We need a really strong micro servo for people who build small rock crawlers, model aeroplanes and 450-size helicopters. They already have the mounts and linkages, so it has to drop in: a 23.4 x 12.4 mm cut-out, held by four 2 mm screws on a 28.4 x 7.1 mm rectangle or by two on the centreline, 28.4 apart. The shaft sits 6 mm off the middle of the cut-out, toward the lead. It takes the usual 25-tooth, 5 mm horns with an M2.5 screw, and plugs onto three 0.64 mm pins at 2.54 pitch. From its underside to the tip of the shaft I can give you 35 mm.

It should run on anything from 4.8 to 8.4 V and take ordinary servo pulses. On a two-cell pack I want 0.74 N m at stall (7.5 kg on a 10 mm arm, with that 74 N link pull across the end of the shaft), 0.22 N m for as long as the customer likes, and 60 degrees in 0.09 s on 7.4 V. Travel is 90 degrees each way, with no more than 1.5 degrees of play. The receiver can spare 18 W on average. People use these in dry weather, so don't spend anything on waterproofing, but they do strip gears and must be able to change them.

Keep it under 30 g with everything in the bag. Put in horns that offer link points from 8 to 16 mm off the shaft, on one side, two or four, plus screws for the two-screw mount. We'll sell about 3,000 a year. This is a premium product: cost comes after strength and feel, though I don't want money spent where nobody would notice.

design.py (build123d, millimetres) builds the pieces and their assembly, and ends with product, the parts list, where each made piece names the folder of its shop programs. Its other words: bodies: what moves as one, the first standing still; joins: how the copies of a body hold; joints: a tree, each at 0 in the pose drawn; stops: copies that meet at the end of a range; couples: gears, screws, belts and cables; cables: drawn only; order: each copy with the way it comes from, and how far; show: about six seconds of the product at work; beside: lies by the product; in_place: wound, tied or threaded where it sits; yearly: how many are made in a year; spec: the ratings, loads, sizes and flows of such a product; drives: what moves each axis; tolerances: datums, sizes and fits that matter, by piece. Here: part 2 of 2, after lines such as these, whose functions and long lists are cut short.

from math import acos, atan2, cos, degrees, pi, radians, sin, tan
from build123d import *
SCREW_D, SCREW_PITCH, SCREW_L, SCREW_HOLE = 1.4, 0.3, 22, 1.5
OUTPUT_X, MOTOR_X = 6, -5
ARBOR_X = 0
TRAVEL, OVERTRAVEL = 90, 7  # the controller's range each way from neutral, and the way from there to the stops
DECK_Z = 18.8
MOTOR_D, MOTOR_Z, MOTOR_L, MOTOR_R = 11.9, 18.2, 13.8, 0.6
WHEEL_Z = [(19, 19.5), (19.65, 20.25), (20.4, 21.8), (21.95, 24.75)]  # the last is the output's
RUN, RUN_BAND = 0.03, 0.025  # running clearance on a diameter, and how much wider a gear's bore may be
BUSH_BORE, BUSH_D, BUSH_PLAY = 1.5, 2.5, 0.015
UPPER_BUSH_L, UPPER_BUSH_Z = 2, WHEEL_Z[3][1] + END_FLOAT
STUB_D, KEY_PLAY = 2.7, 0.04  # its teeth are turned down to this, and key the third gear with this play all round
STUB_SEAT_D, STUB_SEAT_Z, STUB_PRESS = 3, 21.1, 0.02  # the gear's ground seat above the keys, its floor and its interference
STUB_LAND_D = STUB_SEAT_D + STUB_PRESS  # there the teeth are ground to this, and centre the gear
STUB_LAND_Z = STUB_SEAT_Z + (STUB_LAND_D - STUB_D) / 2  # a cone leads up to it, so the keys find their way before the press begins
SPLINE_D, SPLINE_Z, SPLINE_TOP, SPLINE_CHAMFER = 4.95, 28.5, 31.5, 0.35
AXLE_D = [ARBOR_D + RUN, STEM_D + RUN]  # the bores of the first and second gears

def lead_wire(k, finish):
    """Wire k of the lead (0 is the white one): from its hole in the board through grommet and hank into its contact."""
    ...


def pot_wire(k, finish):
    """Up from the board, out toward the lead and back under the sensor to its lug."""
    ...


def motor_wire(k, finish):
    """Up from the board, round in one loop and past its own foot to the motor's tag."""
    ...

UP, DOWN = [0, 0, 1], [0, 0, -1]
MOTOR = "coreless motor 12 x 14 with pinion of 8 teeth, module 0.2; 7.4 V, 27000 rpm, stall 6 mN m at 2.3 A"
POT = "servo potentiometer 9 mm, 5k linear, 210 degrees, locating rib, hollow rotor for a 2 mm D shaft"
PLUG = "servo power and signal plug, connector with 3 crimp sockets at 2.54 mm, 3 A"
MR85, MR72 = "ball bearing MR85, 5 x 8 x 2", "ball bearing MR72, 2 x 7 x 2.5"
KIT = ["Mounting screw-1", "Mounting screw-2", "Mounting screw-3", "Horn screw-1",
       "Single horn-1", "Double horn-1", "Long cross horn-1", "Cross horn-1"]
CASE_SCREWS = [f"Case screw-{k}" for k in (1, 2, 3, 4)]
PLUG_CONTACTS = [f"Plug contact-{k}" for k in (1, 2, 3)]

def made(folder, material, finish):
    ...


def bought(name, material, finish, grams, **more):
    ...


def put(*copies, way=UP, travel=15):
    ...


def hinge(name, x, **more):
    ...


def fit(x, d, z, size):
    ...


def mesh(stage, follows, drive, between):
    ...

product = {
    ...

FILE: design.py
    "pieces": {
        "Top case": made("top_case", "aluminium 6061-T6", "black anodise"),
        "Middle case": made("middle_case", "aluminium 6061-T6", "black anodise"),
        "Bottom cover": made("bottom_cover", "aluminium 6061-T6", "black anodise"),
        "First gear": made("first_gear", "alloy steel 42CrMo4", "steel"),
        "Second gear": made("second_gear", "alloy steel 42CrMo4", "steel"),
        "Third gear": made("third_gear", "alloy steel 42CrMo4", "steel"),
        "Third pinion": made("third_pinion", "case-hardening steel 16MnCr5", "steel"),
        "Output gear": made("output_gear", "case-hardening steel 16MnCr5", "nickel"),
        "Control board": made("control_board", "FR4", "green plastic"),
        "Insulating sheet": made("insulating_sheet", "PET", "white plastic"),
        "Grommet": made("grommet", "rubber NBR", "black rubber"),
        "Single horn": made("single_horn", "PA6-GF30", "#ece9e6 plastic"),
        "Double horn": made("double_horn", "PA6-GF30", "#ece9e6 plastic"),
        "Long cross horn": made("long_cross_horn", "PA6-GF30", "#ece9e6 plastic"),
        "Cross horn": made("cross_horn", "PA6-GF30", "#ece9e6 plastic"),
        "Motor can": bought(MOTOR, "steel, nickel plated", "nickel", 6.7),
        "Motor brush cap": bought(MOTOR, "PBT with brass tags", "black plastic", 0.1),
        "Motor shaft": bought(MOTOR, "stainless steel", "steel", 0.1),
        "Motor pinion": bought(MOTOR, "hardened steel", "steel", 0.02),
        "Potentiometer": bought(POT, "PBT with brass lugs", "blue plastic", 0.3),
        "Potentiometer rotor": bought(POT, "acetal", "white plastic", 0.03),
        "Upper bearing outer ring": bought(MR85, "bearing steel", "steel", 0.17),
        "Upper bearing inner ring": bought(MR85, "bearing steel", "steel", 0.08),
        "Lower bearing outer ring": bought(MR72, "bearing steel", "steel", 0.32),
        "Lower bearing inner ring": bought(MR72, "bearing steel", "steel", 0.1),
        "Upper bush": bought("instrument bush 1.5 x 2.5 x 2", "phosphor bronze", "bronze", 0.05),
        "Lower bush": bought("flanged instrument bush 1.5 x 2.5 x 0.75, flange 3.2 x 0.2", "phosphor bronze", "bronze", 0.03),
        "Case screw": bought("pan head screw M1.4 x 22, head 2.2, cross recess, locking patch", "steel, nickel plated", "nickel", 0.28, threads=[
            {"male": True, "d": SCREW_D, "pitch": SCREW_PITCH, "from": [0, 0, 0], "to": [0, 0, -SCREW_L]}]),
        "Horn screw": bought("pan head screw M2.5 x 4, head 5 x 1.7, cross recess", "steel", "blackened steel", 0.34),
        "Mounting screw": bought("washer head tapping screw 2 x 8, cross recess", "steel, nickel plated", "nickel", 0.28),
        "Plug housing": bought(PLUG, "PA6", "black plastic", 0.2),
        "Plug contact": bought(PLUG, "phosphor bronze, gold flash", "gold", 0.05),
        "Twist tie": bought("twist tie, coated wire 2 x 0.5", "steel wire in PVC", "black plastic", 0.12),
    },
    "bodies": {
        "case": ["Middle case-1"],
        "output": ["Output gear-1", "Upper bearing inner ring-1", "Lower bearing inner ring-1", "Potentiometer rotor-1"],
        "third gear": ["Third pinion-1", "Third gear-1"],
        "second gear": ["Second gear-1"],
        "first gear": ["First gear-1"],
        "rotor": ["Motor shaft-1", "Motor pinion-1"],
    },
    "joins": [
        ["Motor can-1", "Middle case-1", "glue"],
        ["Potentiometer-1", "Middle case-1", "glue"],
        ["Lower bush-1", "Middle case-1", "press"],
        ["Upper bush-1", "Top case-1", "press"],
        ["Lower bearing outer ring-1", "Middle case-1", "press"],
        ["Upper bearing inner ring-1", "Output gear-1", "press"],
        ["Third gear-1", "Third pinion-1", "press"],
        ["Control board-1", "Bottom cover-1", "glue"],
        ["Insulating sheet-1", "Bottom cover-1", "glue"],
    ],
    "joints": [
        hinge("output", OUTPUT_X, range=[-TRAVEL, TRAVEL]),
        hinge("third gear", ARBOR_X),
        hinge("second gear", OUTPUT_X),  # it runs on the output gear's stem, which turns too
        hinge("first gear", ARBOR_X),  # it runs on the third pinion's arbor, which turns too
        hinge("rotor", MOTOR_X),
    ],
    "stops": [{"joint": "output", "at": way * (TRAVEL + OVERTRAVEL), "between": ["Output gear-1", "Top case-1"]} for way in (-1, 1)],
    "couples": [
        mesh(3, "third gear", "output", ["Third pinion-1", "Output gear-1"]),
        mesh(2, "second gear", "third gear", ["Second gear-1", "Third gear-1"]),
        mesh(1, "first gear", "second gear", ["First gear-1", "Second gear-1"]),
        mesh(0, "rotor", "first gear", ["Motor pinion-1", "First gear-1"]),
    ],
    # The controller gives the motor 7.2 V at most, which sets the peak; under a third of it may last. 0.09 s for 60 degrees on 7.4 V.
    "drives": [{"joint": "output", "by": ["Motor can-1", "Motor shaft-1"], "rated": 0.22, "peak": 0.74, "speed": 667, "brake": False}],
    # Rails: 4.8 to 8.4 V, 2.1 A at stall (pulses of 2.5 A), from the receiver by the red and black wires to J1; 3.3 V, 10 mA, from U2 on the board.
    # Motor: H-bridge Q1 to Q4 (20 V, 5 A), by two wires from J2. Potentiometer: 3.3 V and U1's converter, by three wires from J3.
    # Command: the white wire, to J1 and U1. Supply voltage: by the divider R8, R9 to U1's converter. There is no brake, fan or stop button;
    # U1's firmware, which closes the loop, limits the duty to 7.2 V over the supply and cuts the bridge after a second's stall
    "cables": [
        *[lead_wire(k, f"{colour} plastic") for k, colour in enumerate(("white", "#c81e14", "black"))],
        *[pot_wire(k, f"{colour} plastic") for k, colour in enumerate(("red", "yellow", "green"))],
        *[motor_wire(k, f"{colour} plastic") for k, colour in enumerate(("red", "blue"))],
    ],
    "order": [
        {"put": ["Middle case-1"]},
        put("Lower bearing outer ring-1", "Lower bearing inner ring-1"),
        put("Lower bush-1"),
        # The motor is held with its tags toward the bay until its bond has set
        put("Motor can-1", "Motor brush cap-1", "Motor shaft-1", "Motor pinion-1", way=DOWN, travel=20),
        # All teeth, bores, pivots and thrust faces go in with lithium grease, NLGI 2, with MoS2; the gears lift out for service
        put("First gear-1"),
        put("Second gear-1"),
        # The third gear is pressed on dry
        {"group": "third", "steps": [{"put": ["Third pinion-1"]}, put("Third gear-1", way=DOWN, travel=5)]},
        put("@third"),
        {"group": "output", "steps": [{"put": ["Output gear-1"]}, put("Upper bearing outer ring-1", "Upper bearing inner ring-1")]},
        put("@output"),
        {"group": "top", "steps": [{"put": ["Top case-1"]}, put("Upper bush-1", way=DOWN, travel=10)]},
        put("@top"),
        # With the case held shut and the output at neutral, the sensor is pushed onto the stem's flat, which is in view,
        # until its rib sits in the notch
        put("Potentiometer-1", "Potentiometer rotor-1", way=DOWN, travel=20),
        # The lead, with its plug crimped on, is first threaded through the grommet, and all eight wires are soldered to the board;
        # grommet and cover then go on together
        put("Grommet-1", way=DOWN),
        {"group": "cover", "steps": [{"put": ["Bottom cover-1"]}, put("Insulating sheet-1"), put("Control board-1")]},
        put("@cover", way=DOWN),
        put(*CASE_SCREWS, way=DOWN, travel=25),
        # The servo is run in; then U1 finds both stops at low power, and stores their middle as neutral and its scale
        put("Plug housing-1", *PLUG_CONTACTS, way=[0, -1, 0], travel=30),
        {"put": ["Twist tie-1"], "in_place": "wound"},
        *[put(copy) for copy in KIT],
    ],
    "beside": KIT,
    # The fits that set the gears' centres
    "tolerances": {
        "First gear": {"features": [fit(0, AXLE_D[0], WHEEL_Z[0][1], [0, RUN_BAND])]},
        "Second gear": {"features": [fit(0, AXLE_D[1], WHEEL_Z[1][1], [0, RUN_BAND])]},
        "Third gear": {"features": [fit(0, STUB_SEAT_D, (STUB_SEAT_Z + WHEEL_Z[2][1]) / 2, "H6")]},
        "Third pinion": {"features": [fit(0, STUB_LAND_D, (STUB_LAND_Z + WHEEL_Z[2][1]) / 2, "h5"),
                                      fit(0, STUB_D, (WHEEL_Z[2][0] + STUB_SEAT_Z) / 2, "h9")]},
        "Middle case": {"features": [fit(ARBOR_X, BUSH_D, (MOTOR_Z + DECK_Z) / 2, "H7")]},
        "Top case": {"features": [fit(ARBOR_X, BUSH_D, UPPER_BUSH_Z + UPPER_BUSH_L / 2, "H7")]},
    },
    "show": [
        {"move": {"output": 60}, "seconds": 0.8},
        {"move": {"output": -60}, "seconds": 1.2},
        {"move": {"output": TRAVEL}, "seconds": 1.4},
        {"move": {"output": -TRAVEL}, "seconds": 1.6},
        {"move": {"output": 0}, "seconds": 1},
    ],
    "spec": {
        "grams": 23.0,
        "mates": [["Output gear-1", "M2.5"]],
        "volts": 8.4,
        "watts": 18,
        "loads": [{"joint": "output", "newton_metres": 0.74},  # 7.5 kg on a 10 mm arm, and that link's pull on the spline
                  {"on": "Output gear-1", "newtons": 74, "way": [0, 1, 0], "at": [OUTPUT_X, 0, SPLINE_TOP]}],
    },
}
